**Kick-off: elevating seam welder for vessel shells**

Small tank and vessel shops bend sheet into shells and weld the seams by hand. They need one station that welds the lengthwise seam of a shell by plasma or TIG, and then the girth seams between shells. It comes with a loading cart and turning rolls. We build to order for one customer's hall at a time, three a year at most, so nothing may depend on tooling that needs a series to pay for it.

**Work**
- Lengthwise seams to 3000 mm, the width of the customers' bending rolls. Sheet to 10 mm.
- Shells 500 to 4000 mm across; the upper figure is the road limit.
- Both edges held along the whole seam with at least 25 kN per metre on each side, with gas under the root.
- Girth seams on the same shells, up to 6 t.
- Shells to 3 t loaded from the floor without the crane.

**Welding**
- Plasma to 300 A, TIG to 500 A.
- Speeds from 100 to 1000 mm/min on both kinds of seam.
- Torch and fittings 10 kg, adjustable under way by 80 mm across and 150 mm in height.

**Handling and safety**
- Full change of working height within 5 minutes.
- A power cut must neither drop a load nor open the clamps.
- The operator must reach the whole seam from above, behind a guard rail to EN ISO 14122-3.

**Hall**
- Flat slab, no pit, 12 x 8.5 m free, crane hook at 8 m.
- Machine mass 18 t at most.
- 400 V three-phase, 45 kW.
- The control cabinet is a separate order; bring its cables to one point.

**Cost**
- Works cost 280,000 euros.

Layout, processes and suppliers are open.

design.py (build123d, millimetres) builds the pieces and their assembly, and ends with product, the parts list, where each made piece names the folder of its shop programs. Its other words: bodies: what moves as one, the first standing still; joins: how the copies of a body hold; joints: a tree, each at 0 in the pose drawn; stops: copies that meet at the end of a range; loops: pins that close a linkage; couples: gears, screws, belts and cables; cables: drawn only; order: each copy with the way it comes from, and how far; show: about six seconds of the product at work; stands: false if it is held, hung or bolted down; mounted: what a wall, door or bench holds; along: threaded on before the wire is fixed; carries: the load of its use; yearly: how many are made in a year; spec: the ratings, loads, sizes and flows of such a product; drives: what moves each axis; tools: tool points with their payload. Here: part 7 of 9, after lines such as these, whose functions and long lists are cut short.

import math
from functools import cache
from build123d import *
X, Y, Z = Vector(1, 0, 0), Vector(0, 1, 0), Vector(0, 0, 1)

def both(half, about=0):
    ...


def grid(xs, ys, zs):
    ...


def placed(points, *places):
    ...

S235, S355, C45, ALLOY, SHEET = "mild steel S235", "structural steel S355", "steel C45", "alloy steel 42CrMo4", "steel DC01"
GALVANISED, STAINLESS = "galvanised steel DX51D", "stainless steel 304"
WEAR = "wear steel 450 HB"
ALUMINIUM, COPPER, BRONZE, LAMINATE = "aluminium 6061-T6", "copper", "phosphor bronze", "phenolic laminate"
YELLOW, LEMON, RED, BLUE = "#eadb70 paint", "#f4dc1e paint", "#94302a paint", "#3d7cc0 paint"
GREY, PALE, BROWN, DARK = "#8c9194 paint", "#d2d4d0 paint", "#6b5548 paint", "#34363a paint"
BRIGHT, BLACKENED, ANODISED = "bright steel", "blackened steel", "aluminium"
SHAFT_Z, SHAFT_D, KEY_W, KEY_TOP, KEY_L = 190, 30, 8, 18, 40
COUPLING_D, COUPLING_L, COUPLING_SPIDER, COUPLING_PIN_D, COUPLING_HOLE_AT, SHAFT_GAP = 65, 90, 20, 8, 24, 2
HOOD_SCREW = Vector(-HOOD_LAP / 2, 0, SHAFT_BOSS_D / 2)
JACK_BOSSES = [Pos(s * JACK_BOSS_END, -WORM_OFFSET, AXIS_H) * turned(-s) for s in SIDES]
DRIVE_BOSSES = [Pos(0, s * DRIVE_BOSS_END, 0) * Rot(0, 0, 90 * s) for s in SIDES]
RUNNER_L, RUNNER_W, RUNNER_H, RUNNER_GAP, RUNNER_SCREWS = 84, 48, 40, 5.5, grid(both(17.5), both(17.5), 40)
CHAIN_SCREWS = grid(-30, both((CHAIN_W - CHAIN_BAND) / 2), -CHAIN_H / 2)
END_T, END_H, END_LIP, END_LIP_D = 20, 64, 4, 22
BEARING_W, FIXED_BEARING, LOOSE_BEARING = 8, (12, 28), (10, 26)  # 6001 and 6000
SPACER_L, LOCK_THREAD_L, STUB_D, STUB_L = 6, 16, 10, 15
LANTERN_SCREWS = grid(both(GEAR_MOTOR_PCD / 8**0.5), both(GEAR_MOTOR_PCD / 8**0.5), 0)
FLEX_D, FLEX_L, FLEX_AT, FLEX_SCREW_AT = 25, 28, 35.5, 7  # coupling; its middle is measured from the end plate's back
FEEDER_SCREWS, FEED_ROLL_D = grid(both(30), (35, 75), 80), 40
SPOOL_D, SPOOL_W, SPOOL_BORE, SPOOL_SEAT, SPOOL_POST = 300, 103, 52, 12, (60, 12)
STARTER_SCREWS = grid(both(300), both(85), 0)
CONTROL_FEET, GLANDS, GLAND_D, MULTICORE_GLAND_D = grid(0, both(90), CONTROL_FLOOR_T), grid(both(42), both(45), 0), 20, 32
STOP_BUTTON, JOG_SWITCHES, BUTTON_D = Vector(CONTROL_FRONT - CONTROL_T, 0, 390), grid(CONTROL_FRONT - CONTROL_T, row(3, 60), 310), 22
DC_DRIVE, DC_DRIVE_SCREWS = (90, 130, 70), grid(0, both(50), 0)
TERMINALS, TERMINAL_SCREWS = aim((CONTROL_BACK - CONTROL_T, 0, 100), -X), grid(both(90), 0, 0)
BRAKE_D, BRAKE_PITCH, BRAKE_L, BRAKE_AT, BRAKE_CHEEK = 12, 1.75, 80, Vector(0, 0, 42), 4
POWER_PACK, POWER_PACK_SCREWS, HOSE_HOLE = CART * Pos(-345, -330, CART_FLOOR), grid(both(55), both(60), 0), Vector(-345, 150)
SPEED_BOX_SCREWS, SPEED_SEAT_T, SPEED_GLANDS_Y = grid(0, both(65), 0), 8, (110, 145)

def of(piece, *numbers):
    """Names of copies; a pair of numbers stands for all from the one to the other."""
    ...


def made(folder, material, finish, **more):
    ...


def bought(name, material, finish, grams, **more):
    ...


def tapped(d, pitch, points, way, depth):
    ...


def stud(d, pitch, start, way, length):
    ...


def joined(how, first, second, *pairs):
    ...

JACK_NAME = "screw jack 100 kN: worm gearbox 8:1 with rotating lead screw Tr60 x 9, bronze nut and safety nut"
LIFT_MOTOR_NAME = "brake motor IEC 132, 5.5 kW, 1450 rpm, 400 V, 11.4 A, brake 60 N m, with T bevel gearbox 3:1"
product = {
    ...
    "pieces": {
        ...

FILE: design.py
        "Jack housing": bought(JACK_NAME, "cast iron", RED, 21000, threads=tapped(6, 1, placed([HOOD_SCREW], *JACK_BOSSES), -Z, 14)),
        "Jack worm": bought(JACK_NAME, C45, BRIGHT, 2000),
        "Rear lift screw": bought(JACK_NAME, C45, "dark grey steel", 68500),
        "Front lift screw": bought(JACK_NAME, C45, "dark grey steel", 96500),
        "Lift nut": bought(JACK_NAME, BRONZE, "bronze", 11000),
        "Bevel housing": bought("mitre bevel gearbox 1:1, shafts 30, 100 N m", "cast iron", DARK, 10000),
        "Bevel shaft": bought("mitre bevel gearbox 1:1, shafts 30, 100 N m", C45, BRIGHT, 900),
        "Drive gearbox": bought(LIFT_MOTOR_NAME, "cast iron", DARK, 38000, threads=tapped(6, 1, placed([HOOD_SCREW], *DRIVE_BOSSES), -Z, 14)),
        "Drive output shaft": bought(LIFT_MOTOR_NAME, C45, BRIGHT, 2200),
        "Lift motor": bought(LIFT_MOTOR_NAME, "aluminium", DARK, 42000),
        "Lift motor rotor": bought(LIFT_MOTOR_NAME, C45, BRIGHT, 16000),
        "Pillow block": bought("insert ball bearing 30 with grub screws in a cast pedestal, P206 pattern", "cast iron", "green paint", 1100),
        "Pillow block ring": bought("insert ball bearing 30 with grub screws in a cast pedestal, P206 pattern", "bearing steel 100Cr6", BRIGHT, 150),
        "Flange bearing": bought("insert ball bearing 40 with grub screws in a square cast flange, F208 pattern", "cast iron", RED, 1620),
        "Flange bearing ring": bought("insert ball bearing 40 with grub screws in a square cast flange, F208 pattern", "bearing steel 100Cr6", BRIGHT, 280),
        "Coupling pin": bought("spring pin ISO 8752 8 x 50", "spring steel", BLACKENED, 12),
        "Drive base": made("drive_base", S235, RED),
        "Side shaft": made("side_shaft", C45, BRIGHT),
        "Cross shaft": made("cross_shaft", C45, BRIGHT),
        "Shaft coupling": bought("flexible jaw coupling size 28, 160 N m, steel hubs bored 30 with keyway and cross hole", "steel", BLACKENED, 1500,
                                 threads=tapped(6, 1, [(COUPLING_D / 2, 0, COUPLING_HOLE_AT)], -X, COUPLING_D / 2 - KEY_TOP)),
        "Bearing sole": made("bearing_sole", S235, RED),
        "Bearing stand": made("bearing_stand", S235, RED),
        "Rear cover side": made("rear_cover_side", S235, RED),
        "Side cover half": made("side_cover_half", S235, RED),
        "Near rear cover": made("near_rear_cover", S235, RED),
        "Far rear cover": made("far_rear_cover", S235, RED),
        "Foot guard half": made("foot_guard_half", S235, LEMON),
        "Bolt M16x45": {"bought": "ISO4017 M16x45"},
        "Bolt M10x30": {"bought": "ISO4017 M10x30"},
        "Bolt M16x40": {"bought": "ISO4017 M16x40"},
        "Bolt M12x35": {"bought": "ISO4017 M12x35"},
        "Set screw M6x10": {"bought": "ISO4026 M6x10"},
        "Bolt M10x20": {"bought": "ISO4017 M10x20"},
        "Flanged roller": made("flanged_roller", C45, BRIGHT),
        "Roller bush": made("roller_bush", BRONZE, "bronze"),
        "Roller pin": made("roller_pin", ALLOY, BRIGHT),
        "Guide cheek": made("roller_cheek", S235, GREY),
        "Guide base": made("guide_base", S235, GREY),
        "Guide shim": made("guide_shim", S235, GREY),
        "Portal leg": made("portal_leg", S355, RED),
        "Crossbeam block": made("crossbeam_block", S355, RED),
        "Nut plate": made("nut_plate", S235, RED),
        "Leg cap": made("leg_cap", S235, RED),
        "Portal web": made("portal_web", S235, RED),
        "Portal top flange": made("portal_top_flange", S235, RED),
        "Portal rib": made("portal_rib", S235, RED),
        "Latch rib": made("latch_rib", S235, RED),
        "Hump post": made("hump_post", S235, RED),
        "Roof rib": made("roof_rib", S235, RED),
        "Brace web": made("brace_web", S235, RED),
        "Crossbeam rib": made("crossbeam_rib", S235, RED),
        "Portal bottom flange": made("portal_bottom_flange", S235, RED),
        "Hump cap": made("hump_cap", S235, RED),
        "Hump slope": made("hump_slope", S235, RED),
        "Long brace flange": made("long_brace_flange", S235, RED),
        "Short brace flange": made("short_brace_flange", S235, RED),
        "Crossbeam web": made("crossbeam_web", S235, RED),
        "Crossbeam bottom flange": made("crossbeam_bottom_flange", S235, RED),
        "Crossbeam top flange": made("crossbeam_top_flange", S235, RED),
        "Latch ledge": made("latch_ledge", S235, RED),
        "Duct cleat": made("duct_cleat", S235, RED),
        "Cable outrigger": made("cable_outrigger", S235, RED),
        "Bolt M10x25": {"bought": "ISO4017 M10x25"},
        "Bolt M12x45": {"bought": "ISO4017 M12x45"},
        "Bracket back": made("bracket_back", S235, RED),
        "Bracket arm": made("bracket_arm", S235, RED),
        "Bracket strut": made("bracket_strut", S235, RED),
        "Bolt M16x35": {"bought": "ISO4017 M16x35"},
        "Bolt M14x35": {"bought": "ISO4017 M14x35"},
        "Side tie": made("side_tie", S235, YELLOW),
        "Cross tie": made("cross_tie", S235, YELLOW),
        "Side tie plate": made("side_tie_plate", S235, YELLOW),
        "Cross tie plate": made("cross_tie_plate", S235, YELLOW),
        "Tie gusset": made("tie_gusset", S235, YELLOW),
        "Gusset strip": made("gusset_strip", S235, YELLOW),
        "Bolt M12x30": {"bought": "ISO4017 M12x30"},
        "Pedestal back": made("pedestal_back", S235, BLUE),
        "Pedestal cover": made("pedestal_cover", S235, BLUE),
        "Pedestal side": made("pedestal_side", S235, BLUE),
        "Pedestal cap": made("pedestal_cap", S235, BLUE),
        "Pedestal shelf": made("pedestal_shelf", S235, BLUE),
        "Mandrel gusset": made("mandrel_gusset", S235, BLUE),
        "Mandrel end": made("mandrel_end", S235, BLUE),
        "Clamp beam web": made("clamp_beam_web", S235, BLUE),
        "Clamp beam rib": made("clamp_beam_rib", S235, BLUE),
        "Pedestal base": made("pedestal_base", S235, BLUE),
        "Beam rear end": made("beam_rear_end", S235, BLUE),
        "Pedestal front": made("pedestal_front", S235, BLUE),
        "Jack block": made("jack_block", S235, BLUE),
        "Cap screw M20x70": {"bought": "ISO4762 M20x70"},
        "Mandrel root": made("mandrel_root", S355, BLUE),
        "Mandrel top": made("mandrel_top", S355, BLUE),
        "Mandrel bottom": made("mandrel_bottom", S355, BLUE),
        "Mandrel web": made("mandrel_web", S355, BLUE),
        "Mandrel nose": made("mandrel_nose", WEAR, BLUE),
        "Bar stop": made("bar_stop", S235, BLUE),
        "Bar guide": made("bar_guide", S235, BRIGHT),
        "Bar keeper": made("bar_keeper", S235, BRIGHT),
        "Gas tube": made("gas_tube", STAINLESS, "stainless steel"),
        "Gas plug": bought("weld-in plug for tube 10 x 1", STAINLESS, "stainless steel", 4),
        "Set screw M6x16": {"bought": "ISO4026 M6x16"},
        "Gas inlet": made("gas_inlet", S235, BLUE),
        "Water loop": made("water_loop", STAINLESS, "stainless steel"),
        "Water return": made("water_return", STAINLESS, "stainless steel"),
        "Backing bar": made("backing_bar", COPPER, "copper"),
        "Gas fitting": bought("push-in fitting M5 for tube 6, with its sealing ring", "brass", "nickel", 6, threads=[stud(5, 0.8, (0, 0, 0), -Z, 5)]),
        "Countersunk screw M6x30": {"bought": "ISO10642 M6x30"},
        "Washer M20": {"bought": "ISO7089 M20"},
        "Bolt M20x50": {"bought": "ISO4017 M20x50"},
        "Water union": bought("cutting-ring union for tube 16, with a push-in end for hose 16", STAINLESS, "stainless steel", 130),
        "Cable lug": bought("crimp lug 120 mm2 for M12", COPPER, "tin", 100),
        "Bolt M12x25": {"bought": "ISO4017 M12x25"},
        "Clamp beam base": made("clamp_beam_base", S355, BLUE),
        "Clamp beam top": made("clamp_beam_top", S355, BLUE),
        "Clamp beam slope": made("clamp_beam_slope", S355, BLUE),
        "Beam front end": made("beam_front_end", S235, BLUE),
        "Pivot rod": made("pivot_rod", ALLOY, BRIGHT),
        "Pivot spacer": bought("spacer sleeve 8.4 x 13 x 22", "steel", "zinc steel", 13),
        "Cap screw M8x45": {"bought": "ISO4762 M8x45"},
        "Entry shoe": made("entry_shoe", S235, BLUE),
        "Seam gauge": made("seam_gauge", STAINLESS, "stainless steel"),
        "Finger": made("finger", ALUMINIUM, ANODISED),
        "Finger tip": made("finger_tip", COPPER, "copper"),
        "Hose clamp": made("hose_clamp", S235, "zinc steel"),
        "Clamp hose": bought("flat air hose actuator 105 wide, 3200 long, 6 bar", "rubber NBR", "black rubber", 2000),
        "Clamp hose wall": bought("flat air hose actuator 105 wide, 3200 long, 6 bar", "rubber NBR", "black rubber", 1250),
        "Return hose": bought("flat air hose actuator 40 wide, 3200 long, 6 bar", "rubber NBR", "black rubber", 550),
        "Return hose wall": bought("flat air hose actuator 40 wide, 3200 long, 6 bar", "rubber NBR", "black rubber", 250),
        "Cap screw M6x20": {"bought": "ISO4762 M6x20"},
        "Bolt M20x60": {"bought": "ISO4017 M20x60"},
        "Bolt M20x35": {"bought": "ISO4017 M20x35"},
        "Dowel": bought("hardened dowel pin 25 m6 x 50 with a drawing thread, ISO 8735", "hardened steel", BRIGHT, 160),
        "Valve block": bought("valve block: filter, regulator, gauge and two bistable 5/2 valves G1/4 with four coils 24 V 5 W", "aluminium", BLUE, 6500),
        "Cap screw M8x20": {"bought": "ISO4762 M8x20"},
        "Latch block": made("latch_block", S355, BLUE),
        "Latch cheek": made("latch_cheek", S355, LEMON),
        "Latch doubler": made("latch_doubler", S355, LEMON),
        "Latch bar": made("latch_bar", C45, BRIGHT),
        "Latch roller": made("latch_roller", WEAR, LEMON),
        "Latch needle cup": bought("drawn cup needle bearing HK4020, 40 x 47 x 20, 56 kN static", "bearing steel", BRIGHT, 48),
        "Cap screw M16x100": {"bought": "ISO4762 M16x100"},
        "Nut M16": {"bought": "ISO4032 M16"},
        "Nut M20": {"bought": "ISO4032 M20"},
        "Strut lug": made("strut_lug", S235, RED),
        "Strut boss": made("strut_boss", S235, LEMON),
        "Gas spring tube": bought("gas spring 10/22 with eyes, 1000 N, stroke 120, damped", "steel", "black paint", 190),
        "Gas spring rod": bought("gas spring 10/22 with eyes, 1000 N, stroke 120, damped", "steel", BLACKENED, 130),
        "Shoulder screw": bought("shoulder screw ISO 7379 12 x 12, M10", "steel", BLACKENED, 35, threads=[stud(10, 1.5, (0, 0, 0), -Z, 16)]),
        "Latch pin": made("latch_pin", ALLOY, BRIGHT),
        "Sensor lug": made("sensor_lug", S235, RED),
        "Washer M16": {"bought": "ISO7089 M16"},
        "Track": made("track", S355, BLUE),
        "Track extension": made("track_extension", S355, LEMON),
        "Track cap": made("tube_cap", S235, BLUE),
        "Extension cap": made("tube_cap", S235, LEMON),
        "Post seat": made("post_seat", S235, BLUE),
        "Post rib": made("post_rib", S235, BLUE),
        "Track stop": made("track_stop", S235, DARK),
        "Rack": made("rack", C45, BRIGHT),
        "Track rail": bought("linear guide size 25: ground profile rail with ball runners, 26.5 kN", "bearing steel", "ground steel", 10400),
        "Rail pad": made("rail_pad", S235, BRIGHT),
        "Runner": bought("linear guide size 25: ground profile rail with ball runners, 26.5 kN", "bearing steel", "ground steel", 510, threads=tapped(6, 1, RUNNER_SCREWS, -Z, 10)),
        "Buffer": bought("stop buffer 30 x 20 with M8 stud, hard rubber 90 Shore A, 1.8 kN a mm", "rubber NBR", "black rubber", 30, threads=[stud(8, 1.25, (0, 0, 0), -Z, 18)]),
        "Cap screw M6x30": {"bought": "ISO4762 M6x30"},
        "Lower tray": made("lower_tray", GALVANISED, "zinc steel"),
        "Lower tray extension": made("lower_tray_extension", GALVANISED, "zinc steel"),
        "Upper tray": made("upper_tray", GALVANISED, "zinc steel"),
        "Cable duct": made("cable_duct", GALVANISED, "zinc steel"),
        "Tray arm": made("tray_arm", S235, BLUE),
        "Tray pad": made("tray_pad", S235, RED),
        "Tray outrigger": made("tray_outrigger", S235, RED),
        "Tray post": made("tray_post", S235, RED),
        "Tray seat": made("tray_seat", S235, RED),
        "Button screw M5x8": {"bought": "ISO7380 M5x8"},
        "Bolt M8x20": {"bought": "ISO4017 M8x20"},
        "Button screw M8x12": {"bought": "ISO7380 M8x12"},
        "Chain end": bought("end bracket with strain relief for an energy chain 130 x 60", "PA6-GF30", "black plastic", 370, threads=tapped(6, 1, CHAIN_SCREWS, Z, 16)),
        "Button screw M6x12": {"bought": "ISO7380 M6x12"},
        "Button screw M8x16": {"bought": "ISO7380 M8x16"},
        "Walkway foot": made("walkway_foot", S235, RED),
        "Walkway post": made("walkway_post", S235, RED),
        "Walkway rung": made("walkway_rung", S235, RED),
        "Walkway bearer": made("walkway_bearer", S235, BLUE),
        "Walkway joist": made("walkway_joist", S235, BLUE),
        "Walkway tread": made("walkway_tread", S235, BLUE),
        "Handrail post": made("handrail_post", S235, BLUE),
        "Short handrail post": made("short_handrail_post", S235, BLUE),
        "Handrail": made("handrail", S235, BLUE),
        "Handrail return": made("handrail_return", S235, BLUE),
        "Seam rail post": made("seam_rail_post", S235, BLUE),
        "Seam knee rail": made("seam_knee_rail", S235, BLUE),
        "Seam rail": made("seam_rail", S235, BLUE),
        "Gate hinge": bought("self-closing safety gate 520 x 510 with a sprung weld-on hinge", S235, BLUE, 1900),
        "Gate": bought("self-closing safety gate 520 x 510 with a sprung weld-on hinge", S235, BLUE, 3200),
        "Ladder stile": made("ladder_stile", S235, BLUE),
        "Ladder rung": made("ladder_rung", S235, BLUE),
        "Ladder bar": made("ladder_bar", S235, BLUE),
        "Corner handrail post": made("corner_handrail_post", S235, BLUE),
        "Carriage deck": made("carriage_deck", S235, PALE),
        "Carriage saddle": made("carriage_saddle", S235, PALE),
        "Saddle rib": made("saddle_rib", S235, PALE),
        "Feeder arm": made("feeder_arm", S235, DARK),
        "Feeder hanger": made("feeder_hanger", S235, DARK),
        "Spool post": made("spool_post", S235, DARK),
        "Starter arm": made("starter_arm", S235, DARK),
        "Starter shelf": made("starter_shelf", S235, DARK),
        "Control arm": made("control_arm", S235, GREY),
        "Chain plate": made("chain_plate", S235, BLUE),
        "Cable hoop": made("cable_hoop", S235, BLUE),
        "Cross bed": made("cross_bed", ALUMINIUM, ANODISED),
        "Height bed": made("height_bed", ALUMINIUM, ANODISED),
        "Drive end": made("drive_end", ALUMINIUM, ANODISED),
        "Tail end": made("tail_end", ALUMINIUM, ANODISED),
        "Nut block": made("nut_block", ALUMINIUM, ANODISED),
        "Slide table": made("slide_table", ALUMINIUM, ANODISED),
        "Bearing spacer": made("bearing_spacer", C45, BRIGHT),
        "Motor lantern": made("motor_lantern", ALUMINIUM, ANODISED),
        "Cross screw": bought("rolled ball screw 16 x 5 C7 with flanged nut, ends machined to drawing", "bearing steel", BRIGHT, 400, threads=[stud(FIXED_BEARING[0], 1, (0, 0, END_T + 4), Z, LOCK_THREAD_L)]),
        "Height screw": bought("rolled ball screw 16 x 5 C7 with flanged nut, ends machined to drawing", "bearing steel", BRIGHT, 540, threads=[stud(FIXED_BEARING[0], 1, (0, 0, END_T + 4), Z, LOCK_THREAD_L)]),
        "Ball nut": bought("rolled ball screw 16 x 5 C7 with flanged nut, ends machined to drawing", "bearing steel", "grey steel", 220),
        "Cross rail": bought("linear guide size 25: ground profile rail with ball runners, 26.5 kN", "bearing steel", "ground steel", 700),
        "Height rail": bought("linear guide size 25: ground profile rail with ball runners, 26.5 kN", "bearing steel", "ground steel", 1020),
        "Fixed bearing outer ring": {"bought": "BEARING 6001"},
        "Fixed bearing inner ring": {"bought": "BEARING 6001"},
        "Loose bearing outer ring": {"bought": "BEARING 6000"},
        "Loose bearing inner ring": {"bought": "BEARING 6000"},

        "Flexible coupling": bought("bellows coupling 25 x 28, bores 10 and 12, 3 N m", "aluminium", ANODISED, 30, threads=tapped(4, 0.7, grid(0, FLEX_D / 2, both(FLEX_SCREW_AT)), -Y, 6.5)),
        "Slide motor": bought("DC motor 24 V, 2.2 A with planetary gearbox 14:1, 230 rpm, 1.6 N m, encoder and spring brake 24 V 6 W", "steel", "black paint", 1800, threads=tapped(5, 0.8, LANTERN_SCREWS, Z, 10)),
        "Slide motor shaft": bought("DC motor 24 V, 2.2 A with planetary gearbox 14:1, 230 rpm, 1.6 N m, encoder and spring brake 24 V 6 W", C45, BRIGHT, 80),
        "Cap screw M5x20": {"bought": "ISO4762 M5x20"},
        "Cap screw M5x90": {"bought": "ISO4762 M5x90"},
        "Set screw M4x8": {"bought": "ISO4026 M4x8"},
        "Cap screw M5x30": {"bought": "ISO4762 M5x30"},
        "Cap screw M6x16": {"bought": "ISO4762 M6x16"},
        "Cap screw M8x25": {"bought": "ISO4762 M8x25"},
        "Arc starter": bought("high-frequency arc starter 500 A with gas valves, water joints and arc voltage isolator", "steel", BLUE, 24000, threads=tapped(6, 1, STARTER_SCREWS, Z, 14)),
        "Cap screw M6x22": {"bought": "ISO4762 M6x22"},
        "Travel motor": bought("DC motor 200 W, 180 V, 3000 rpm with encoder and self-locking worm gearbox 200:1", "aluminium", DARK, 6200),
        "Travel motor shaft": bought("DC motor 200 W, 180 V, 3000 rpm with encoder and self-locking worm gearbox 200:1", C45, BRIGHT, 850),
        "Pinion": made("pinion", C45, BLACKENED),
        "Set screw M5x6": {"bought": "ISO4026 M5x6"},
        "Upright foot": made("upright_foot", S235, BLUE),
        "Upright": made("upright", S235, BLUE),
        "Upright rib": made("upright_rib", S235, BLUE),
        "Ram": made("ram", ALUMINIUM, ANODISED),
        "Torch seat": made("torch_seat", LAMINATE, "brown plastic"),
        "Torch cap": made("torch_cap", LAMINATE, "brown plastic"),
        "Wire guide": made("wire_guide", COPPER, "copper"),
        "Torch body": bought("water-cooled plasma machine torch 380 A, barrel 36", "brass", "black plastic", 1300),
        "Torch electrode": bought("water-cooled plasma machine torch 380 A, barrel 36", "tungsten", "grey steel", 23),
        "Torch nozzle": bought("water-cooled plasma machine torch 380 A, barrel 36", COPPER, "copper", 35),
        "Torch cup": bought("water-cooled plasma machine torch 380 A, barrel 36", "ceramic", "#d9a5a0 ceramic", 25),
        "Cap screw M6x35": {"bought": "ISO4762 M6x35"},
        "Cap screw M6x60": {"bought": "ISO4762 M6x60"},
        "Set screw M5x10": {"bought": "ISO4026 M5x10"},
        "Cap screw M8x30": {"bought": "ISO4762 M8x30"},
        "Wire feeder": bought("cold wire feeder: DC motor 42 V 60 W, worm gearbox, tachometer, insulated two-roll plate, 6 m/min", "aluminium", "black paint", 3400, threads=tapped(6, 1, FEEDER_SCREWS, -Z, 12)),
        "Feed roll": bought("cold wire feeder: DC motor 42 V 60 W, worm gearbox, tachometer, insulated two-roll plate, 6 m/min", C45, BRIGHT, 350),
        "Spool spindle": bought("spool hub with drag brake for 300 spools", C45, BRIGHT, 420, threads=[stud(12, 1.75, (0, 0, 0), -Z, SPOOL_POST[1])]),
        "Spool hub": bought("spool hub with drag brake for 300 spools", "PA6", "black plastic", 260, threads=[stud(48, 3, (0, 0, SPOOL_SEAT + SPOOL_W - 2), Z, 20)]),
        "Spool nut": bought("nut M48 x 3 for a spool hub", "PA6", "black plastic", 60, threads=tapped(48, 3, [(0, 0, 0)], Z, 16)),
        "Wire spool": bought("spool 300 x 103 with 15 kg of welding wire 1.2", "steel", "white plastic", 15700),
        "Control floor": made("control_floor", S235, PALE),
        "Control roof": made("control_roof", SHEET, PALE),
        "Control door": made("control_door", SHEET, PALE),
        "Control shell": made("control_shell", SHEET, PALE),
        "Slide drive board": made("slide_drive_board", "FR4", "green plastic"),
        "Clinch nut": {"bought": "CLINCH M4"},
        "Standoff": {"bought": "STANDOFF M3x10"},
        "Gland": bought("nylon gland M20 x 1.5 with a split seal for several cables", "PA6", "grey plastic", 12, threads=[stud(GLAND_D, 1.5, (0, 0, 0), -Z, 9)]),
        "Multicore gland": bought("nylon gland M32 x 1.5 for cables of 11 to 21", "PA6", "grey plastic", 30, threads=[stud(MULTICORE_GLAND_D, 1.5, (0, 0, 0), -Z, 9)]),
        "DC drive": bought("four-quadrant DC drive 230 V in, 4 A, with tachometer and encoder input", "aluminium", "black paint", 800, threads=tapped(4, 0.7, DC_DRIVE_SCREWS, Z, 10)),
        "Feeder drive": bought("wire feed controller 230 V in, isolated 42 V 3 A out, with tachometer input", "aluminium", "black paint", 900, threads=tapped(4, 0.7, DC_DRIVE_SCREWS, Z, 10)),
        "Terminal row": bought("row of 40 terminals 1.5 mm2 on its rail", "PA6", "grey plastic", 260, threads=tapped(4, 0.7, TERMINAL_SCREWS, Z, 10)),
        "Stop button": bought("mushroom emergency stop for a 22 hole, 2 NC, 240 V 3 A", "PA6", "red plastic", 56, threads=[stud(BUTTON_D, 1.5, (0, 0, 0), -Z, 13)]),
        "Jog switch": bought("three-way jog switch for a 22 hole, spring centred, 24 V", "PA6", "black plastic", 45, threads=[stud(BUTTON_D, 1.5, (0, 0, 0), -Z, 13)]),
        "Fixing ring": bought("fixing ring M22 x 1.5", "PA6", "grey plastic", 4, threads=tapped(BUTTON_D, 1.5, [(0, 0, 0)], Z, 6)),
        "Cap screw M5x10": {"bought": "ISO4762 M5x10"},
        "Cap screw M3x8": {"bought": "ISO4762 M3x8"},
        "Button screw M4x10": {"bought": "ISO7380 M4x10"},
        "Earth nut": {"bought": "ISO4032 M4"},
        "Button screw M4x6": {"bought": "ISO7380 M4x6"},
        "Floor rail": made("floor_rail", S355, "dark grey steel"),
        "Rail stop": made("rail_stop", S235, DARK),
        "Wheel cheek": made("roller_cheek", S235, BLUE),
        "Brake cheek": made("brake_cheek", S235, BLUE),
        "Wheel brake": bought("star knob screw DIN 6336, 63, M12 x 80", "steel", "black plastic", 130, threads=[stud(BRAKE_D, BRAKE_PITCH, (0, 0, BRAKE_L), -Z, BRAKE_L)]),
        "Cart base": made("cart_base", S235, BLUE),
        "Cart rib": made("cart_rib", S235, BLUE),
        "Cart deck": made("cart_deck", S355, BLUE),
        "Side skirt": made("side_skirt", S235, BLUE),
        "End skirt": made("end_skirt", S235, BLUE),
        "Cart side beam": made("cart_side_beam", S235, BLUE),
        "Cart end beam": made("cart_end_beam", S235, BLUE),
        "Barrel beam": made("barrel_beam", S355, BLUE),
        "Barrel lug": made("barrel_lug", S355, BLUE),
        "Rod lug": made("rod_lug", S355, BLUE),
        "Scissor lug": made("scissor_lug", S355, BLUE),
        "Scissor arm": made("scissor_arm", S355, BLUE),
        "Arm bush": bought("high-load dry bush 25 x 28 x 25, steel lined with woven PTFE, 175 MPa in oscillation", "steel", "tin", 22),
        "Scissor race": made("scissor_race", S355, BLUE),
        "Torque tube": made("torque_tube", S355, BLUE),
        "Outer tie": made("outer_tie", S235, BLUE),
        "Scissor pin": made("scissor_pin", ALLOY, BRIGHT),
        "Cylinder pin": made("cylinder_pin", ALLOY, BRIGHT),
        "Scissor roller": made("scissor_roller", WEAR, BRIGHT),
        "Roller liner": bought("wrapped dry bush 25 x 28 x 40, steel with a PTFE lining", "steel", "tin", 35),
        "Scissor axle": made("scissor_axle", C45, BRIGHT),
        "Cart channel": made("cart_channel", S235, BLUE),
        "Bracket base": made("bracket_base", S235, BLUE),
        "Tall cheek": made("tall_cheek", S235, BLUE),
        "Roller tyre": bought("bonded tyre 250 x 80 on a 200 rim, polyurethane 95 Shore A, 2 t", "polyurethane", "#4a4540 plastic", 1750),
        "Work roller": made("work_roller", C45, "steel"),
        "Cylinder barrel": bought("hydraulic cylinder 110/56 x 440, eye ends for 40 pins, 210 bar, with hose-burst valve", "steel", BLUE, 23000),
        "Cylinder rod": bought("hydraulic cylinder 110/56 x 440, eye ends for 40 pins, 210 bar, with hose-burst valve", "steel", "chrome", 17000),
        "Power pack": bought("hydraulic power pack 2.2 kW, 400 V, 5.5 l/min, 200 bar, with relief, check and 24 V lowering valves and a 7 l tank", "steel", DARK, 25000, threads=tapped(8, 1.25, POWER_PACK_SCREWS, Z, 15)),
        "Wheel pin": made("wheel_pin", C45, BRIGHT),
        "Needle cup": bought("drawn cup needle bearing HK2530-2RS, 25 x 32 x 30, 44 kN static", "bearing steel", BRIGHT, 47),
        "Bolt M8x25": {"bought": "ISO4017 M8x25"},
        "Bogie": made("bogie", S235, BROWN),
        "Bogie cap": made("tube_cap", S235, BROWN),
        "Stand channel": made("stand_channel", S235, BLUE),
        "Low cheek": made("low_cheek", S235, BLUE),
        "Drive cheek": made("drive_cheek", S235, BLUE),
        "Driven roller": made("driven_roller", C45, "steel"),
        "Speed post": made("speed_post", S235, BLUE),
        "Speed seat": made("speed_seat", S235, BLUE),
        "Roll motor": bought("DC motor 0.37 kW, 180 V, 1700 rpm with tachometer and double worm gearbox 1100:1, long shaft 40", "cast iron", "#a9a79c paint", 24000),
        "Roll shaft": bought("DC motor 0.37 kW, 180 V, 1700 rpm with tachometer and double worm gearbox 1100:1, long shaft 40", C45, BRIGHT, 4500),
        "Speed box": bought("twin DC speed controller 230 V, 2 x 0.37 kW, in its case with emergency stop", "steel", BLUE, 6000, threads=tapped(8, 1.25, SPEED_BOX_SCREWS, Z, 15)),
        "Plasma source": bought("plasma welding source 300 A, 400 V, with pilot arc, gas console, water cooler with flow switch, and remote socket", "steel", BLUE, 320000),
        "TIG source": bought("TIG welding source 500 A, 400 V, 36 A, with gas valve and remote socket", "steel", BLUE, 450000),
        "Connector box": bought("connector box with a mains inlet 400 V 125 A, its safety contactor, a 500 A change-over switch, and keyed sockets for power, signals, air, gas and water", "steel", GREY, 11000),
        "Work clamp": bought("rotary work clamp 600 A", BRONZE, "bronze", 2700),
        "Coupling hood": made("coupling_hood", SHEET, RED),
        "Station plate": made("station_plate", S235, YELLOW),
        "Stop station": bought("emergency stop in its case, 2 NC, 24 V, IP65", "PC", "yellow plastic", 200),
        "Pendant": bought("control pendant 24 V with emergency stop, 16 hold-to-run buttons and 15 m of lead", "PC", "grey plastic", 1400),
        "Foot switch": bought("twin foot switch with hood, 24 V", "aluminium", GREY, 4500),
    },
    "bodies": {
        "frame": [],
        "cross shaft": [
            *of("Drive output shaft", 1), *of("Cross shaft", 1, 2), *of("Shaft coupling", (1, 4)), *of("Coupling pin", (1, 4)), *of("Bevel shaft", 1, 2), *of("Set screw M6x10", (5, 8)),
        ],
        "lift rotor": [*of("Lift motor rotor", 1)],
        "near shaft": [
            *of("Bevel shaft", 3), *of("Shaft coupling", 5, 7, 8), *of("Jack worm", 1, 3), *of("Side shaft", 1), *of("Pillow block ring", 1), *of("Coupling pin", 5, 6),
            *of("Set screw M6x10", 1, 2, 9),
        ],
        "far shaft": [
            *of("Bevel shaft", 4), *of("Shaft coupling", 6, 9, 10), *of("Jack worm", 2, 4), *of("Side shaft", 2), *of("Pillow block ring", 2), *of("Coupling pin", 7, 8),
            *of("Set screw M6x10", 3, 4, 10),
        ],
        "screw 1": [*of("Rear lift screw", 1), *of("Flange bearing ring", 1)],
        "screw 3": [*of("Rear lift screw", 2), *of("Flange bearing ring", 3)],
        "lift": [
            *of("Lift nut", (1, 4)), *of("Crossbeam bottom flange", 1), *of("Crossbeam web", 1), *of("Crossbeam top flange", 1), *of("Crossbeam rib", (1, 8)), *of("Crossbeam block", 1, 2),
            *of("Nut plate", (1, 4)), *of("Leg cap", (1, 4)), *of("Duct cleat", 1), *of("Cable outrigger", 1), *of("Guide shim", (1, 8)), *of("Guide base", (1, 8)),
            *of("Guide cheek", (1, 16)), *of("Roller pin", (1, 8)), *of("Circlip 25", (1, 8)), *of("Bolt M10x25", (1, 32)), *of("Portal bottom flange", 1), *of("Portal web", 1),
            *of("Portal top flange", 1, 2), *of("Portal rib", (1, 6)), *of("Latch rib", 1), *of("Latch ledge", 1), *of("Hump cap", 1), *of("Hump post", 1, 2), *of("Hump slope", 1, 2),
            *of("Roof rib", 1, 2), *of("Portal leg", 1, 2), *of("Short brace flange", 1, 2), *of("Brace web", 1, 2), *of("Long brace flange", 1, 2), *of("Bolt M12x45", (1, 16)),
            *of("Pedestal base", 1), *of("Pedestal front", 1), *of("Pedestal side", (1, 4)), *of("Pedestal shelf", 1, 2), *of("Pedestal cap", 1, 2), *of("Pedestal back", 1),
            *of("Jack block", 1), *of("Bolt M16x40", (17, 24)), *of("Nut M16", (1, 4)), *of("Cap screw M20x70", 1), *of("Mandrel top", 1), *of("Water loop", 1), *of("Water return", 1), *of("Mandrel web", 1, 2),
            *of("Mandrel bottom", 1), *of("Mandrel root", 1), *of("Mandrel gusset", 1, 2), *of("Mandrel end", 1), *of("Mandrel nose", 1), *of("Gas inlet", 1), *of("Bar stop", 1),
            *of("Gas fitting", 1), *of("Backing bar", (1, 6)), *of("Countersunk screw M6x30", 1, 2), *of("Washer M20", (1, 8)), *of("Bolt M20x50", (1, 9)), *of("Water union", 1, 2),
            *of("Cable lug", 1), *of("Bolt M12x25", (1, 5)), *of("Clamp beam base", 1, 2), *of("Clamp beam rib", (1, 6)), *of("Clamp beam web", 1, 2), *of("Clamp beam top", 1, 2),
            *of("Clamp beam slope", 1, 2), *of("Beam rear end", 1, 2), *of("Beam front end", 1, 2), *of("Clamp hose", 1, 2), *of("Return hose", 1, 2),
            *of("Hose clamp", (1, 8)), *of("Cap screw M6x20", (1, 232)), *of("Bolt M20x60", (1, 8)), *of("Bolt M20x35", (1, 10)), *of("Dowel", (1, 8)), *of("Valve block", 1), *of("Cap screw M8x20", 1, 2),
            *of("Sensor lug", 1), *of("Sensor", (5, 7)), *of("Lock nut", (5, 7)), *of("Latch block", 1), *of("Washer M16", (1, 4)), *of("Latch pin", 1), *of("Circlip 40", 1), *of("Track", 1),
            *of("Track extension", 1), *of("Track cap", 1), *of("Extension cap", 1), *of("Post rib", (1, 4)), *of("Post seat", 1, 2), *of("Track stop", 1, 2), *of("Buffer", 1, 2),
            *of("Track rail", (1, 4)), *of("Rack", 1), *of("Cap screw M6x30", (1, 24)), *of("Bolt M12x30", (49, 56)), *of("Tray arm", (1, 4)), *of("Lower tray", 1),
            *of("Lower tray extension", 1), *of("Button screw M5x8", (1, 8)), *of("Tray pad", 1, 2), *of("Tray outrigger", 1, 2), *of("Tray post", 1, 2), *of("Tray seat", 1, 2),
            *of("Bolt M8x20", (1, 4)), *of("Upper tray", 1), *of("Button screw M8x12", (1, 4)), *of("Chain end", 1), *of("Button screw M6x12", 1, 2), *of("Cable duct", 1),
            *of("Button screw M8x16", 1, 2), *of("Walkway foot", 1), *of("Walkway post", 1, 2), *of("Walkway rung", (1, 4)), *of("Walkway bearer", 1), *of("Walkway joist", 1, 2),
            *of("Walkway tread", 1), *of("Handrail post", (1, 4)), *of("Corner handrail post", 1), *of("Short handrail post", 1), *of("Handrail", 1, 2), *of("Handrail return", 1, 2),
            *of("Bar guide", 1), *of("Bar keeper", 1), *of("Set screw M6x16", (1, 6)), *of("Gas tube", 1), *of("Gas plug", 1), *of("Pivot rod", (1, 82)), *of("Pivot spacer", (1, 82)),
            *of("Cap screw M8x45", (1, 82)), *of("Entry shoe", 1, 2), *of("Seam gauge", 1, 2), *of("Cap screw M16x100", (1, 4)), *of("Strut lug", 1), *of("Shoulder screw", 1),
            *of("Rail pad", (1, 18)), *of("Gate hinge", 1), *of("Seam rail post", (1, 4)), *of("Seam knee rail", (1, 3)), *of("Seam rail", 1),
            *of("Pedestal cover", 1), *of("Button screw M8x12", (5, 8)), *of("Nut M20", 1),
        ],
        "screw 2": [*of("Front lift screw", 1), *of("Flange bearing ring", 2)],
        "screw 4": [*of("Front lift screw", 2), *of("Flange bearing ring", 4)],
        "guide roller 1": [*of("Flanged roller", 1), *of("Roller bush", 1)],
        "guide roller 2": [*of("Flanged roller", 2), *of("Roller bush", 2)],
        "guide roller 3": [*of("Flanged roller", 3), *of("Roller bush", 3)],
        "guide roller 4": [*of("Flanged roller", 4), *of("Roller bush", 4)],
        "guide roller 5": [*of("Flanged roller", 5), *of("Roller bush", 5)],
        "guide roller 6": [*of("Flanged roller", 6), *of("Roller bush", 6)],
        "guide roller 7": [*of("Flanged roller", 7), *of("Roller bush", 7)],
        "guide roller 8": [*of("Flanged roller", 8), *of("Roller bush", 8)],
        "near clamp": [
            *of("Clamp hose wall", 1), *of("Return hose wall", 1), *of("Finger", (1, 41)), *of("Finger tip", (1, 41)),
            *of("Cap screw M6x16", (1, 41)),
        ],
        "far clamp": [
            *of("Clamp hose wall", 2), *of("Return hose wall", 2), *of("Finger", (42, 82)), *of("Finger tip", (42, 82)),
            *of("Cap screw M6x16", (42, 82)),
        ],
        "latch": [
            *of("Latch bar", 1), *of("Latch cheek", 1, 2), *of("Latch doubler", 1, 2), *of("Circlip 40", 2), *of("Strut boss", 1), *of("Shoulder screw", 2),
        ],
        "latch roller": [*of("Latch roller", 1), *of("Latch needle cup", (1, 4))],
        "strut tube": [*of("Gas spring tube", 1)],
        "strut rod": [*of("Gas spring rod", 1)],
        "gate": [*of("Gate", 1)],
        **{f"brake {k}": of("Wheel brake", k) for k in (1, 2, 3)},
        "carriage": [
            *of("Runner", (1, 4)), *of("Carriage deck", 1), *of("Carriage saddle", 1), *of("Saddle rib", 1, 2), *of("Feeder arm", 1), *of("Feeder hanger", 1), *of("Spool post", 1),
            *of("Starter arm", 1), *of("Starter shelf", 1), *of("Control arm", 1), *of("Cable hoop", 1), *of("Chain plate", 1), *of("Cross bed", 1), *of("Cross rail", 1, 2),
            *of("Cap screw M6x20", (233, 242), (255, 258)), *of("Drive end", 1), *of("Fixed bearing outer ring", 1, 2), *of("Motor lantern", 1), *of("Slide motor", 1),
            *of("Cap screw M5x90", (1, 4)), *of("Tail end", 1), *of("Cap screw M5x30", (1, 8)), *of("Loose bearing outer ring", 1), *of("Sensor", 8, 9), *of("Lock nut", 9, 10),
            *of("Cap screw M8x25", (1, 8)), *of("Arc starter", 1), *of("Cap screw M6x16", (91, 94)), *of("Cap screw M6x22", (1, 16)), *of("Chain end", 2), *of("Travel motor", 1),
            *of("Wire feeder", 1), *of("Spool spindle", 1), *of("Control shell", 1), *of("Clinch nut", (1, 4)), *of("Standoff", (1, 8)), *of("Control floor", 1), *of("Control roof", 1),
            *of("Cap screw M5x10", 1, 2), *of("Gland", (1, 3)), *of("Multicore gland", 1), *of("Slide drive board", 1, 2), *of("Cap screw M3x8", (1, 8)), *of("DC drive", 1), *of("Feeder drive", 1), *of("Terminal row", 1),
            *of("Button screw M4x10", (1, 8)), *of("Earth nut", 1, 2), *of("Control door", 1), *of("Stop button", 1), *of("Jog switch", (1, 3)), *of("Fixing ring", (1, 4)),
            *of("Button screw M4x6", (1, 4)),
        ],
        "cross slide": [
            *of("Runner", 5, 6), *of("Ball nut", 1), *of("Nut block", 1), *of("Cap screw M5x20", (1, 8)), *of("Slide table", 1), *of("Cap screw M6x16", (83, 90)), *of("Upright foot", 1),
            *of("Upright", 1), *of("Upright rib", 1), *of("Cap screw M8x25", (9, 16)), *of("Height bed", 1), *of("Height rail", 1, 2), *of("Cap screw M6x20", (243, 254)), *of("Drive end", 2),
            *of("Fixed bearing outer ring", 3, 4), *of("Motor lantern", 2), *of("Slide motor", 2), *of("Cap screw M5x90", (5, 8)), *of("Tail end", 2), *of("Cap screw M5x30", (9, 16)),
            *of("Loose bearing outer ring", 2), *of("Sensor", 10, 11), *of("Lock nut", 12, 13),
        ],
        "cross screw": [
            *of("Cross screw", 1), *of("Fixed bearing inner ring", 1, 2), *of("Bearing spacer", 1), *of("Lock nut", 8), *of("Flexible coupling", 1), *of("Slide motor shaft", 1),
            *of("Set screw M4x8", 1, 2), *of("Loose bearing inner ring", 1), *of("Circlip 10", 1),
        ],
        "pinion": [*of("Travel motor shaft", 1), *of("Pinion", 1), *of("Set screw M5x6", 1)],
        "torch slide": [
            *of("Runner", 7, 8), *of("Ball nut", 2), *of("Nut block", 2), *of("Cap screw M5x20", (9, 16)), *of("Slide table", 2), *of("Cap screw M6x16", (95, 102)), *of("Ram", 1),
            *of("Torch seat", 1), *of("Cap screw M6x35", 1, 2), *of("Torch body", 1), *of("Torch electrode", 1), *of("Torch nozzle", 1), *of("Torch cup", 1), *of("Torch cap", 1),
            *of("Cap screw M6x60", 1, 2), *of("Wire guide", 1), *of("Set screw M5x10", 1), *of("Cap screw M8x30", (1, 4)),
        ],
        "height screw": [
            *of("Height screw", 1), *of("Fixed bearing inner ring", 3, 4), *of("Bearing spacer", 2), *of("Lock nut", 11), *of("Flexible coupling", 2), *of("Slide motor shaft", 2),
            *of("Set screw M4x8", 3, 4), *of("Loose bearing inner ring", 2), *of("Circlip 10", 2),
        ],
        "feed roll": [*of("Feed roll", 1)],
        "spool": [*of("Spool hub", 1), *of("Wire spool", 1), *of("Spool nut", 1)],
        "cart": [
            *of("Cart base", 1), *of("Barrel beam", 1), *of("Cart rib", 1, 2), *of("Barrel lug", 1, 2), *of("Wheel cheek", (1, 7)), *of("Brake cheek", 1), *of("Scissor lug", (1, 4)), *of("Wheel pin", (1, 4)),
            *of("Circlip 25", (9, 12), 19, 20), *of("Scissor pin", 3, 4), *of("Scissor race", 1, 2), *of("Cart side beam", 1, 2), *of("Cart end beam", 1, 2), *of("Cylinder pin", 1),
            *of("Circlip 40", 3), *of("Power pack", 1), *of("Bolt M8x25", (1, 4)),
        ],
        "cart wheel 1": [*of("Flanged roller", 9), *of("Needle cup", 1, 2)],
        "cart wheel 2": [*of("Flanged roller", 10), *of("Needle cup", 3, 4)],
        "cart wheel 3": [*of("Flanged roller", 11), *of("Needle cup", 5, 6)],
        "cart wheel 4": [*of("Flanged roller", 12), *of("Needle cup", 7, 8)],
        "inner arms": [
            *of("Scissor arm", 1, 2), *of("Torque tube", 1), *of("Rod lug", 1, 2), *of("Arm bush", (1, 4)), *of("Scissor pin", 1, 2), *of("Scissor axle", 1, 2), *of("Circlip 25", (13, 16)),
            *of("Scissor roller", 1, 2), *of("Cylinder pin", 2), *of("Circlip 40", 4),
            *of("Roller liner", 1, 2),
        ],
        "outer arms": [*of("Scissor arm", 3, 4), *of("Outer tie", 1), *of("Arm bush", (5, 8)), *of("Scissor roller", 3, 4), *of("Scissor axle", 3, 4), *of("Circlip 25", 17, 18), *of("Roller liner", 3, 4)],
        "cylinder": [*of("Cylinder barrel", 1)],
        "cylinder rod": [*of("Cylinder rod", 1)],
        "cart deck": [
            *of("Scissor race", 3, 4), *of("Scissor lug", (5, 8)), *of("Scissor pin", 5, 6), *of("Circlip 25", (21, 26)), *of("Cart deck", 1), *of("Side skirt", 1, 2),
            *of("End skirt", 1, 2), *of("Cart channel", (1, 4)), *of("Bracket base", (1, 4)), *of("Tall cheek", (1, 8)), *of("Roller pin", (9, 12)), *of("Bolt M10x20", (17, 32)),
        ],
        "cart roller 1": [*of("Work roller", 1), *of("Roller bush", 9), *of("Roller tyre", 1)],
        "cart roller 2": [*of("Work roller", 2), *of("Roller bush", 10), *of("Roller tyre", 2)],
        "cart roller 3": [*of("Work roller", 3), *of("Roller bush", 11), *of("Roller tyre", 3)],
        "cart roller 4": [*of("Work roller", 4), *of("Roller bush", 12), *of("Roller tyre", 4)],
        "driven stand": [
            *of("Bogie", 1, 2), *of("Bogie cap", (1, 4)), *of("Wheel cheek", (8, 14)), *of("Brake cheek", 2), *of("Stand channel", (1, 4)),
            *of("Wheel pin", (5, 8)), *of("Roller pin", 13, 14), *of("Circlip 25", (27, 32)),
            *of("Bracket base", (5, 8)), *of("Drive cheek", (1, 4)), *of("Roll motor", 1, 2), *of("Flange bearing", 5, 6), *of("Bolt M14x35", (17, 32)), *of("Bolt M10x20", (33, 48)),
            *of("Low cheek", (1, 4)), *of("Speed post", 1), *of("Speed seat", 1), *of("Speed box", 1), *of("Bolt M8x20", 5, 6),
        ],
        "stand wheel 1": [*of("Flanged roller", 13), *of("Needle cup", 9, 10)],
        "stand wheel 2": [*of("Flanged roller", 14), *of("Needle cup", 11, 12)],
        "stand wheel 3": [*of("Flanged roller", 15), *of("Needle cup", 13, 14)],
        "stand wheel 4": [*of("Flanged roller", 16), *of("Needle cup", 15, 16)],
        "driven roll 1": [*of("Driven roller", 1), *of("Roller tyre", 5), *of("Roll shaft", 1), *of("Flange bearing ring", 5)],
        "driven roll 2": [*of("Driven roller", 2), *of("Roller tyre", 6), *of("Roll shaft", 2), *of("Flange bearing ring", 6)],
        "follower roll 1": [*of("Work roller", 5), *of("Roller bush", 13), *of("Roller tyre", 7)],
        "follower roll 2": [*of("Work roller", 6), *of("Roller bush", 14), *of("Roller tyre", 8)],
        "idler stand": [
            *of("Bogie", 3, 4), *of("Bogie cap", (5, 8)), *of("Wheel cheek", (15, 21)), *of("Brake cheek", 3), *of("Stand channel", (5, 10)),
            *of("Wheel pin", (9, 12)), *of("Roller pin", (15, 20)), *of("Circlip 25", (33, 42)),
            *of("Bracket base", (9, 14)), *of("Low cheek", (5, 16)), *of("Bolt M10x20", (49, 72)),
        ],
        "stand wheel 5": [*of("Flanged roller", 17), *of("Needle cup", 17, 18)],
        "stand wheel 6": [*of("Flanged roller", 18), *of("Needle cup", 19, 20)],
        "stand wheel 7": [*of("Flanged roller", 19), *of("Needle cup", 21, 22)],
        "stand wheel 8": [*of("Flanged roller", 20), *of("Needle cup", 23, 24)],
        "idler roll 1": [*of("Work roller", 7), *of("Roller bush", 15), *of("Roller tyre", 9)],
        "idler roll 2": [*of("Work roller", 8), *of("Roller bush", 16), *of("Roller tyre", 10)],
        "idler roll 3": [*of("Work roller", 9), *of("Roller bush", 17), *of("Roller tyre", 11)],
        "idler roll 4": [*of("Work roller", 10), *of("Roller bush", 18), *of("Roller tyre", 12)],
        "idler roll 5": [*of("Work roller", 11), *of("Roller bush", 19), *of("Roller tyre", 13)],
        "idler roll 6": [*of("Work roller", 12), *of("Roller bush", 20), *of("Roller tyre", 14)],
    },
    "joins": [  # welds are MAG fillets and butts, TIG on the thin sheet
        *joined("weld", "Mast web", "Mast back", (1, 1), (2, 2), (3, 3), (4, 4)),
        *joined("weld", "Rear mast face", "Mast web", (1, 1), (2, 2)),
        *joined("weld", "Mast stiffener", "Mast web", (1, 1), (2, 1), (3, 1), (4, 1), (5, 1), (6, 1), (7, 1), (8, 1), (9, 2), (10, 2), (11, 2), (12, 2), (13, 2), (14, 2), (15, 2), (16, 2),
                (17, 3), (18, 3), (19, 3), (20, 3), (21, 3), (22, 3), (23, 3), (24, 3), (25, 4), (26, 4), (27, 4), (28, 4), (29, 4), (30, 4), (31, 4), (32, 4)),
        *joined("weld", "Mast stiffener", "Rear mast face", (1, 1), (2, 1), (3, 1), (4, 1), (5, 1), (6, 1), (7, 1), (8, 1), (9, 2), (10, 2), (11, 2), (12, 2), (13, 2), (14, 2), (15, 2),
                (16, 2)),
        *joined("weld", "Rear guide rail", "Rear mast face", (1, 1), (2, 2)),
        *joined("weld", "Column web", "Column foot", (1, 1), (2, 2), (3, 3), (4, 4)),
        *joined("weld", "Column flange", "Column foot", (1, 1), (2, 2), (3, 3), (4, 4)),
        *joined("weld", "Column flange", "Column web", (1, 1), (2, 2), (3, 3), (4, 4)),
        *joined("weld", "Column tie flange", "Column foot", (1, 1), (2, 2), (3, 3), (4, 4)),
        *joined("weld", "Column tie flange", "Column web", (1, 1), (2, 2), (3, 3), (4, 4)),
        *joined("weld", "Anchor post", "Column foot", (1, 1), (2, 1), (3, 2), (4, 2), (5, 3), (6, 3), (7, 4), (8, 4)),
        *joined("weld", "Stool bearer", "Column foot", (1, 1), (2, 1), (3, 2), (4, 2), (5, 3), (6, 3), (7, 4), (8, 4)),
        *joined("weld", "Stool plate", "Stool bearer", (1, 1), (1, 2), (2, 3), (2, 4), (3, 5), (3, 6), (4, 7), (4, 8)),
        *joined("weld", "Cover cleat", "Column foot", (1, 1), (2, 2)),
        *joined("weld", "Front mast face", "Mast web", (1, 3), (2, 4)),
        *joined("weld", "Mast stiffener", "Front mast face", (17, 1), (18, 1), (19, 1), (20, 1), (21, 1), (22, 1), (23, 1), (24, 1), (25, 2), (26, 2), (27, 2), (28, 2), (29, 2), (30, 2),
                (31, 2), (32, 2)),
        *joined("weld", "Front guide rail", "Front mast face", (1, 1), (2, 2)),
        *joined("weld", "Cover cleat", "Drive base", (3, 1), (4, 1)),
        *joined("weld", "Bearing stand", "Bearing sole", (1, 1), (2, 2)),
        *joined("press", "Coupling pin", "Shaft coupling", (1, 1), (2, 2), (3, 3), (4, 4), (5, 7), (6, 8), (7, 9), (8, 10)),
        *joined("weld", "Side cover half", "Side cover half", (2, 1), (4, 3)),
        *joined("weld", "Foot guard half", "Side cover half", (1, 1), (2, 2)),
        *joined("weld", "Foot guard half", "Foot guard half", (2, 1)),
        *joined("weld", "Rear cover side", "Near rear cover", (1, 1)),
        *joined("weld", "Rear cover side", "Far rear cover", (2, 1)),
        *joined("weld", "Crossbeam web", "Crossbeam bottom flange", (1, 1)),
        *joined("weld", "Crossbeam top flange", "Crossbeam web", (1, 1)),
        *joined("weld", "Crossbeam rib", "Crossbeam web", (1, 1), (2, 1), (3, 1), (4, 1), (5, 1), (6, 1), (7, 1), (8, 1)),
        *joined("weld", "Crossbeam rib", "Crossbeam top flange", (1, 1), (2, 1), (3, 1), (4, 1), (5, 1), (6, 1), (7, 1), (8, 1)),
        *joined("weld", "Crossbeam block", "Crossbeam bottom flange", (1, 1), (2, 1)),
        *joined("weld", "Crossbeam block", "Crossbeam web", (1, 1), (2, 1)),
        *joined("weld", "Crossbeam block", "Crossbeam top flange", (1, 1), (2, 1)),
        *joined("weld", "Nut plate", "Crossbeam block", (1, 1), (2, 2)),
        *joined("weld", "Leg cap", "Crossbeam block", (1, 1), (2, 2)),
        *joined("weld", "Duct cleat", "Crossbeam bottom flange", (1, 1)),
        *joined("weld", "Duct cleat", "Crossbeam top flange", (1, 1)),
        *joined("weld", "Cable outrigger", "Crossbeam block", (1, 2)),
        *joined("weld", "Guide cheek", "Guide base", (1, 1), (2, 1), (3, 2), (4, 2), (5, 3), (6, 3), (7, 4), (8, 4), (9, 5), (10, 5), (11, 6), (12, 6), (13, 7), (14, 7), (15, 8), (16, 8)),
        *joined("press", "Roller bush", "Flanged roller", (1, 1), (2, 2), (3, 3), (4, 4), (5, 5), (6, 6), (7, 7), (8, 8)),
        *joined("press", "Needle cup", "Flanged roller", (9, 13), (10, 13), (11, 14), (12, 14), (13, 15), (14, 15), (15, 16), (16, 16), (17, 17), (18, 17), (19, 18), (20, 18),
                (21, 19), (22, 19), (23, 20), (24, 20)),
        *joined("snap", "Circlip 25", "Roller pin", (1, 1), (2, 2), (3, 3), (4, 4), (5, 5), (6, 6), (7, 7), (8, 8), (23, 9), (24, 10), (25, 11), (26, 12), (31, 13), (32, 14),
                (37, 15), (38, 16), (39, 17), (40, 18), (41, 19), (42, 20)),
        *joined("snap", "Circlip 25", "Wheel pin", (27, 5), (28, 6), (29, 7), (30, 8), (33, 9), (34, 10), (35, 11), (36, 12)),
        *joined("weld", "Portal web", "Portal bottom flange", (1, 1)),
        *joined("weld", "Portal top flange", "Portal web", (1, 1), (2, 1)),
        *joined("weld", "Portal rib", "Portal bottom flange", (1, 1), (2, 1), (3, 1), (4, 1), (5, 1), (6, 1)),
        *joined("weld", "Portal rib", "Portal web", (1, 1), (2, 1), (3, 1), (4, 1), (5, 1), (6, 1)),
        *joined("weld", "Latch rib", "Portal bottom flange", (1, 1)),
        *joined("weld", "Latch rib", "Portal web", (1, 1)),
        *joined("weld", "Latch ledge", "Portal bottom flange", (1, 1)),
        *joined("weld", "Latch ledge", "Portal web", (1, 1)),
        *joined("weld", "Hump cap", "Portal web", (1, 1)),
        *joined("weld", "Hump post", "Portal web", (1, 1), (2, 1)),
        *joined("weld", "Hump post", "Hump cap", (1, 1), (2, 1)),
        *joined("weld", "Hump slope", "Portal web", (1, 1), (2, 1)),
        *joined("weld", "Roof rib", "Portal web", (1, 1), (2, 1)),
        *joined("weld", "Portal leg", "Portal bottom flange", (1, 1), (2, 1)),
        *joined("weld", "Portal leg", "Portal web", (1, 1), (2, 1)),
        *joined("weld", "Portal leg", "Portal top flange", (1, 1), (2, 2)),
        *joined("weld", "Nut plate", "Portal leg", (3, 1), (4, 2)),
        *joined("weld", "Leg cap", "Portal leg", (3, 1), (4, 2)),
        *joined("weld", "Short brace flange", "Portal bottom flange", (1, 1), (2, 1)),
        *joined("weld", "Short brace flange", "Portal leg", (1, 1), (2, 2)),
        *joined("weld", "Brace web", "Portal bottom flange", (1, 1), (2, 1)),
        *joined("weld", "Brace web", "Portal leg", (1, 1), (2, 2)),
        *joined("weld", "Brace web", "Short brace flange", (1, 1), (2, 2)),
        *joined("weld", "Long brace flange", "Portal bottom flange", (1, 1), (2, 1)),
        *joined("weld", "Long brace flange", "Portal leg", (1, 1), (2, 2)),
        *joined("weld", "Long brace flange", "Brace web", (1, 1), (2, 2)),
        *joined("weld", "Bracket arm", "Bracket back", (1, 1), (2, 2), (3, 3), (4, 4)),
        *joined("weld", "Bracket strut", "Bracket back", (1, 1), (2, 1), (3, 2), (4, 2), (5, 3), (6, 3), (7, 4), (8, 4)),
        *joined("weld", "Bracket strut", "Bracket arm", (1, 1), (2, 1), (3, 2), (4, 2), (5, 3), (6, 3), (7, 4), (8, 4)),
        *joined("weld", "Side tie plate", "Side tie", (1, 1), (2, 1), (3, 2), (4, 2)),
        *joined("weld", "Tie gusset", "Side tie", (1, 1), (2, 1), (3, 1), (4, 1), (5, 2), (6, 2), (7, 2), (8, 2)),
        *joined("weld", "Tie gusset", "Side tie plate", (1, 1), (2, 1), (3, 2), (4, 2), (5, 3), (6, 3), (7, 4), (8, 4)),
        *joined("weld", "Gusset strip", "Tie gusset", (1, 1), (1, 2), (2, 3), (2, 4), (3, 5), (3, 6), (4, 7), (4, 8)),
        *joined("weld", "Cross tie plate", "Cross tie", (1, 1), (2, 1), (3, 2), (4, 2)),
        *joined("weld", "Pedestal front", "Pedestal base", (1, 1)),
        *joined("weld", "Pedestal side", "Pedestal base", (1, 1), (2, 1), (3, 1), (4, 1)),
        *joined("weld", "Pedestal side", "Pedestal front", (1, 1), (2, 1), (3, 1), (4, 1)),
        *joined("weld", "Pedestal shelf", "Pedestal front", (1, 1), (2, 1)),
        *joined("weld", "Pedestal shelf", "Pedestal side", (1, 1), (1, 2), (2, 1), (2, 2)),
        *joined("weld", "Pedestal cap", "Pedestal front", (1, 1), (2, 1)),
        *joined("weld", "Pedestal cap", "Pedestal side", (1, 1), (1, 3), (2, 2), (2, 4)),
        *joined("weld", "Pedestal back", "Pedestal base", (1, 1)),
        *joined("weld", "Pedestal back", "Pedestal side", (1, 1), (1, 2), (1, 3), (1, 4)),
        *joined("weld", "Jack block", "Pedestal front", (1, 1)),
        *joined("weld", "Water loop", "Mandrel top", (1, 1)),
        *joined("weld", "Water return", "Mandrel top", (1, 1)),
        *joined("weld", "Water return", "Water loop", (1, 1)),
        *joined("weld", "Mandrel web", "Mandrel top", (1, 1), (2, 1)),
        *joined("weld", "Mandrel bottom", "Mandrel web", (1, 1), (1, 2)),
        *joined("weld", "Mandrel root", "Mandrel top", (1, 1)),
        *joined("weld", "Mandrel root", "Mandrel web", (1, 1), (1, 2)),
        *joined("weld", "Mandrel root", "Mandrel bottom", (1, 1)),
        *joined("weld", "Mandrel gusset", "Mandrel bottom", (1, 1), (2, 1)),
        *joined("weld", "Mandrel gusset", "Mandrel root", (1, 1), (2, 1)),
        *joined("weld", "Mandrel end", "Mandrel top", (1, 1)),
        *joined("weld", "Mandrel end", "Mandrel web", (1, 1), (1, 2)),
        *joined("weld", "Mandrel end", "Mandrel bottom", (1, 1)),
        *joined("weld", "Mandrel nose", "Mandrel end", (1, 1)),
        *joined("weld", "Gas inlet", "Mandrel top", (1, 1)),
        *joined("weld", "Bar guide", "Mandrel top", (1, 1)),
        *joined("weld", "Bar keeper", "Mandrel top", (1, 1)),
        *joined("weld", "Gas tube", "Gas inlet", (1, 1)),
        *joined("weld", "Gas plug", "Gas tube", (1, 1)),
        *joined("weld", "Entry shoe", "Clamp beam base", (1, 1), (2, 2)),
        *joined("rests", "Seam gauge", "Clamp beam top", (1, 2), (2, 2)),
        *joined("crimp", "Water union", "Water loop", (1, 1)),
        *joined("crimp", "Water union", "Water return", (2, 1)),
        *joined("weld", "Clamp beam rib", "Clamp beam base", (1, 1), (2, 1), (3, 1), (4, 2), (5, 2), (6, 2)),
        *joined("weld", "Clamp beam web", "Clamp beam base", (1, 1), (2, 2)),
        *joined("weld", "Clamp beam web", "Clamp beam rib", (1, 1), (1, 2), (1, 3), (2, 4), (2, 5), (2, 6)),
        *joined("weld", "Clamp beam top", "Clamp beam rib", (1, 1), (1, 2), (1, 3), (2, 4), (2, 5), (2, 6)),
        *joined("weld", "Clamp beam top", "Clamp beam web", (1, 1), (2, 2)),
        *joined("weld", "Clamp beam slope", "Clamp beam base", (1, 1), (2, 2)),
        *joined("weld", "Clamp beam slope", "Clamp beam rib", (1, 1), (1, 2), (1, 3), (2, 4), (2, 5), (2, 6)),
        *joined("weld", "Clamp beam slope", "Clamp beam top", (1, 1), (2, 2)),
        *joined("weld", "Beam rear end", "Clamp beam base", (1, 1), (2, 2)),
        *joined("weld", "Beam rear end", "Clamp beam web", (1, 1), (2, 2)),
        *joined("weld", "Beam rear end", "Clamp beam top", (1, 1), (2, 2)),
        *joined("weld", "Beam rear end", "Clamp beam slope", (1, 1), (2, 2)),
        *joined("weld", "Beam front end", "Clamp beam base", (1, 1), (2, 2)),
        *joined("weld", "Beam front end", "Clamp beam web", (1, 1), (2, 2)),
        *joined("weld", "Beam front end", "Clamp beam top", (1, 1), (2, 2)),
        *joined("weld", "Beam front end", "Clamp beam slope", (1, 1), (2, 2)),
        *joined("press", "Dowel", "Beam rear end", (1, 2), (2, 2), (3, 1), (4, 1)),
        *joined("press", "Dowel", "Pedestal front", (1, 1), (2, 1), (3, 1), (4, 1)),
        *joined("press", "Dowel", "Beam front end", (5, 2), (6, 2), (7, 1), (8, 1)),
        *joined("press", "Dowel", "Portal web", (5, 1), (6, 1), (7, 1), (8, 1)),
        *joined("weld", "Sensor lug", "Portal bottom flange", (1, 1)),
        *joined("press", "Latch bar", "Latch cheek", (1, 1), (1, 2)),
        *joined("press", "Latch bar", "Latch doubler", (1, 1), (1, 2)),
        *joined("press", "Latch needle cup", "Latch roller", (1, 1), (2, 1), (3, 1), (4, 1)),
        *joined("snap", "Circlip 40", "Latch bar", (2, 1)),
        *joined("weld", "Strut boss", "Latch cheek", (1, 2)),
        *joined("weld", "Strut lug", "Portal web", (1, 1)),
        *joined("weld", "Latch doubler", "Latch cheek", (1, 1), (2, 2)),
        *joined("snap", "Circlip 40", "Latch pin", (1, 1)),
        *joined("weld", "Track extension", "Track", (1, 1)),
        *joined("weld", "Rail pad", "Track extension", *[(k, 1) for k in range(1, 9)]),
        *joined("weld", "Rail pad", "Track", *[(k, 1) for k in range(7, 19)]),
        *joined("weld", "Track cap", "Track", (1, 1)),
        *joined("weld", "Extension cap", "Track extension", (1, 1)),
        *joined("weld", "Post rib", "Track", (1, 1), (2, 1), (3, 1), (4, 1)),
        *joined("weld", "Post seat", "Post rib", (1, 1), (1, 2), (2, 3), (2, 4)),
        *joined("weld", "Track stop", "Track extension", (1, 1)),
        *joined("weld", "Track stop", "Track", (2, 1)),
        *joined("weld", "Tray arm", "Clamp beam web", (1, 1), (2, 1), (3, 1), (4, 1)),
        *joined("weld", "Tray outrigger", "Tray pad", (1, 1), (2, 2)),
        *joined("weld", "Tray post", "Tray outrigger", (1, 1), (2, 2)),
        *joined("weld", "Tray seat", "Tray post", (1, 1), (2, 2)),
        *joined("weld", "Walkway post", "Walkway foot", (1, 1), (2, 1)),
        *joined("weld", "Walkway rung", "Walkway post", (1, 1), (1, 2), (2, 1), (2, 2), (3, 1), (4, 1), (3, 2), (4, 2)),
        *joined("weld", "Walkway bearer", "Walkway post", (1, 1), (1, 2)),
        *joined("weld", "Walkway joist", "Portal web", (1, 1), (2, 1)),
        *joined("weld", "Walkway tread", "Walkway bearer", (1, 1)),
        *joined("weld", "Walkway tread", "Walkway joist", (1, 1), (1, 2)),
        *joined("weld", "Handrail post", "Walkway joist", (1, 2), (2, 2), (3, 2)),
        *joined("weld", "Handrail post", "Walkway tread", (4, 1)),
        *joined("weld", "Gate hinge", "Handrail post", (1, 1)),
        *joined("weld", "Corner handrail post", "Portal top flange", (1, 2)),
        *joined("weld", "Short handrail post", "Hump cap", (1, 1)),
        *joined("weld", "Handrail", "Handrail post", (1, 1), (1, 2), (1, 3), (2, 1), (2, 2), (2, 3)),
        *joined("weld", "Handrail", "Corner handrail post", (1, 1), (2, 1)),
        *joined("weld", "Handrail return", "Corner handrail post", (1, 1), (2, 1)),
        *joined("weld", "Handrail return", "Short handrail post", (1, 1), (2, 1)),
        *joined("weld", "Seam rail post", "Walkway joist", (1, 1), (2, 1), (3, 1), (4, 1)),
        *joined("weld", "Seam knee rail", "Seam rail post", (1, 1), (1, 2), (2, 2), (2, 3), (3, 3), (3, 4)),
        *joined("weld", "Seam rail", "Seam rail post", (1, 1), (1, 2), (1, 3), (1, 4)),
        *joined("weld", "Seam rail", "Handrail return", (1, 2)),
        *joined("weld", "Ladder stile", "Ladder bar", (1, 1), (2, 1)),
        *joined("weld", "Ladder rung", "Ladder stile", (1, 1), (1, 2), (2, 1), (2, 2), (3, 1), (3, 2), (4, 1), (4, 2), (5, 1), (5, 2), (6, 1), (6, 2), (7, 1), (7, 2)),
        *joined("weld", "Carriage saddle", "Carriage deck", (1, 1)),
        *joined("weld", "Saddle rib", "Carriage deck", (1, 1), (2, 1)),
        *joined("weld", "Saddle rib", "Carriage saddle", (1, 1), (2, 1)),
        *joined("weld", "Feeder arm", "Carriage saddle", (1, 1)),
        *joined("weld", "Feeder hanger", "Feeder arm", (1, 1)),
        *joined("weld", "Spool post", "Carriage deck", (1, 1)),
        *joined("weld", "Starter arm", "Carriage deck", (1, 1)),
        *joined("weld", "Starter shelf", "Starter arm", (1, 1)),
        *joined("weld", "Control arm", "Carriage deck", (1, 1)),
        *joined("weld", "Cable hoop", "Carriage deck", (1, 1)),
        *joined("weld", "Chain plate", "Cable hoop", (1, 1)),
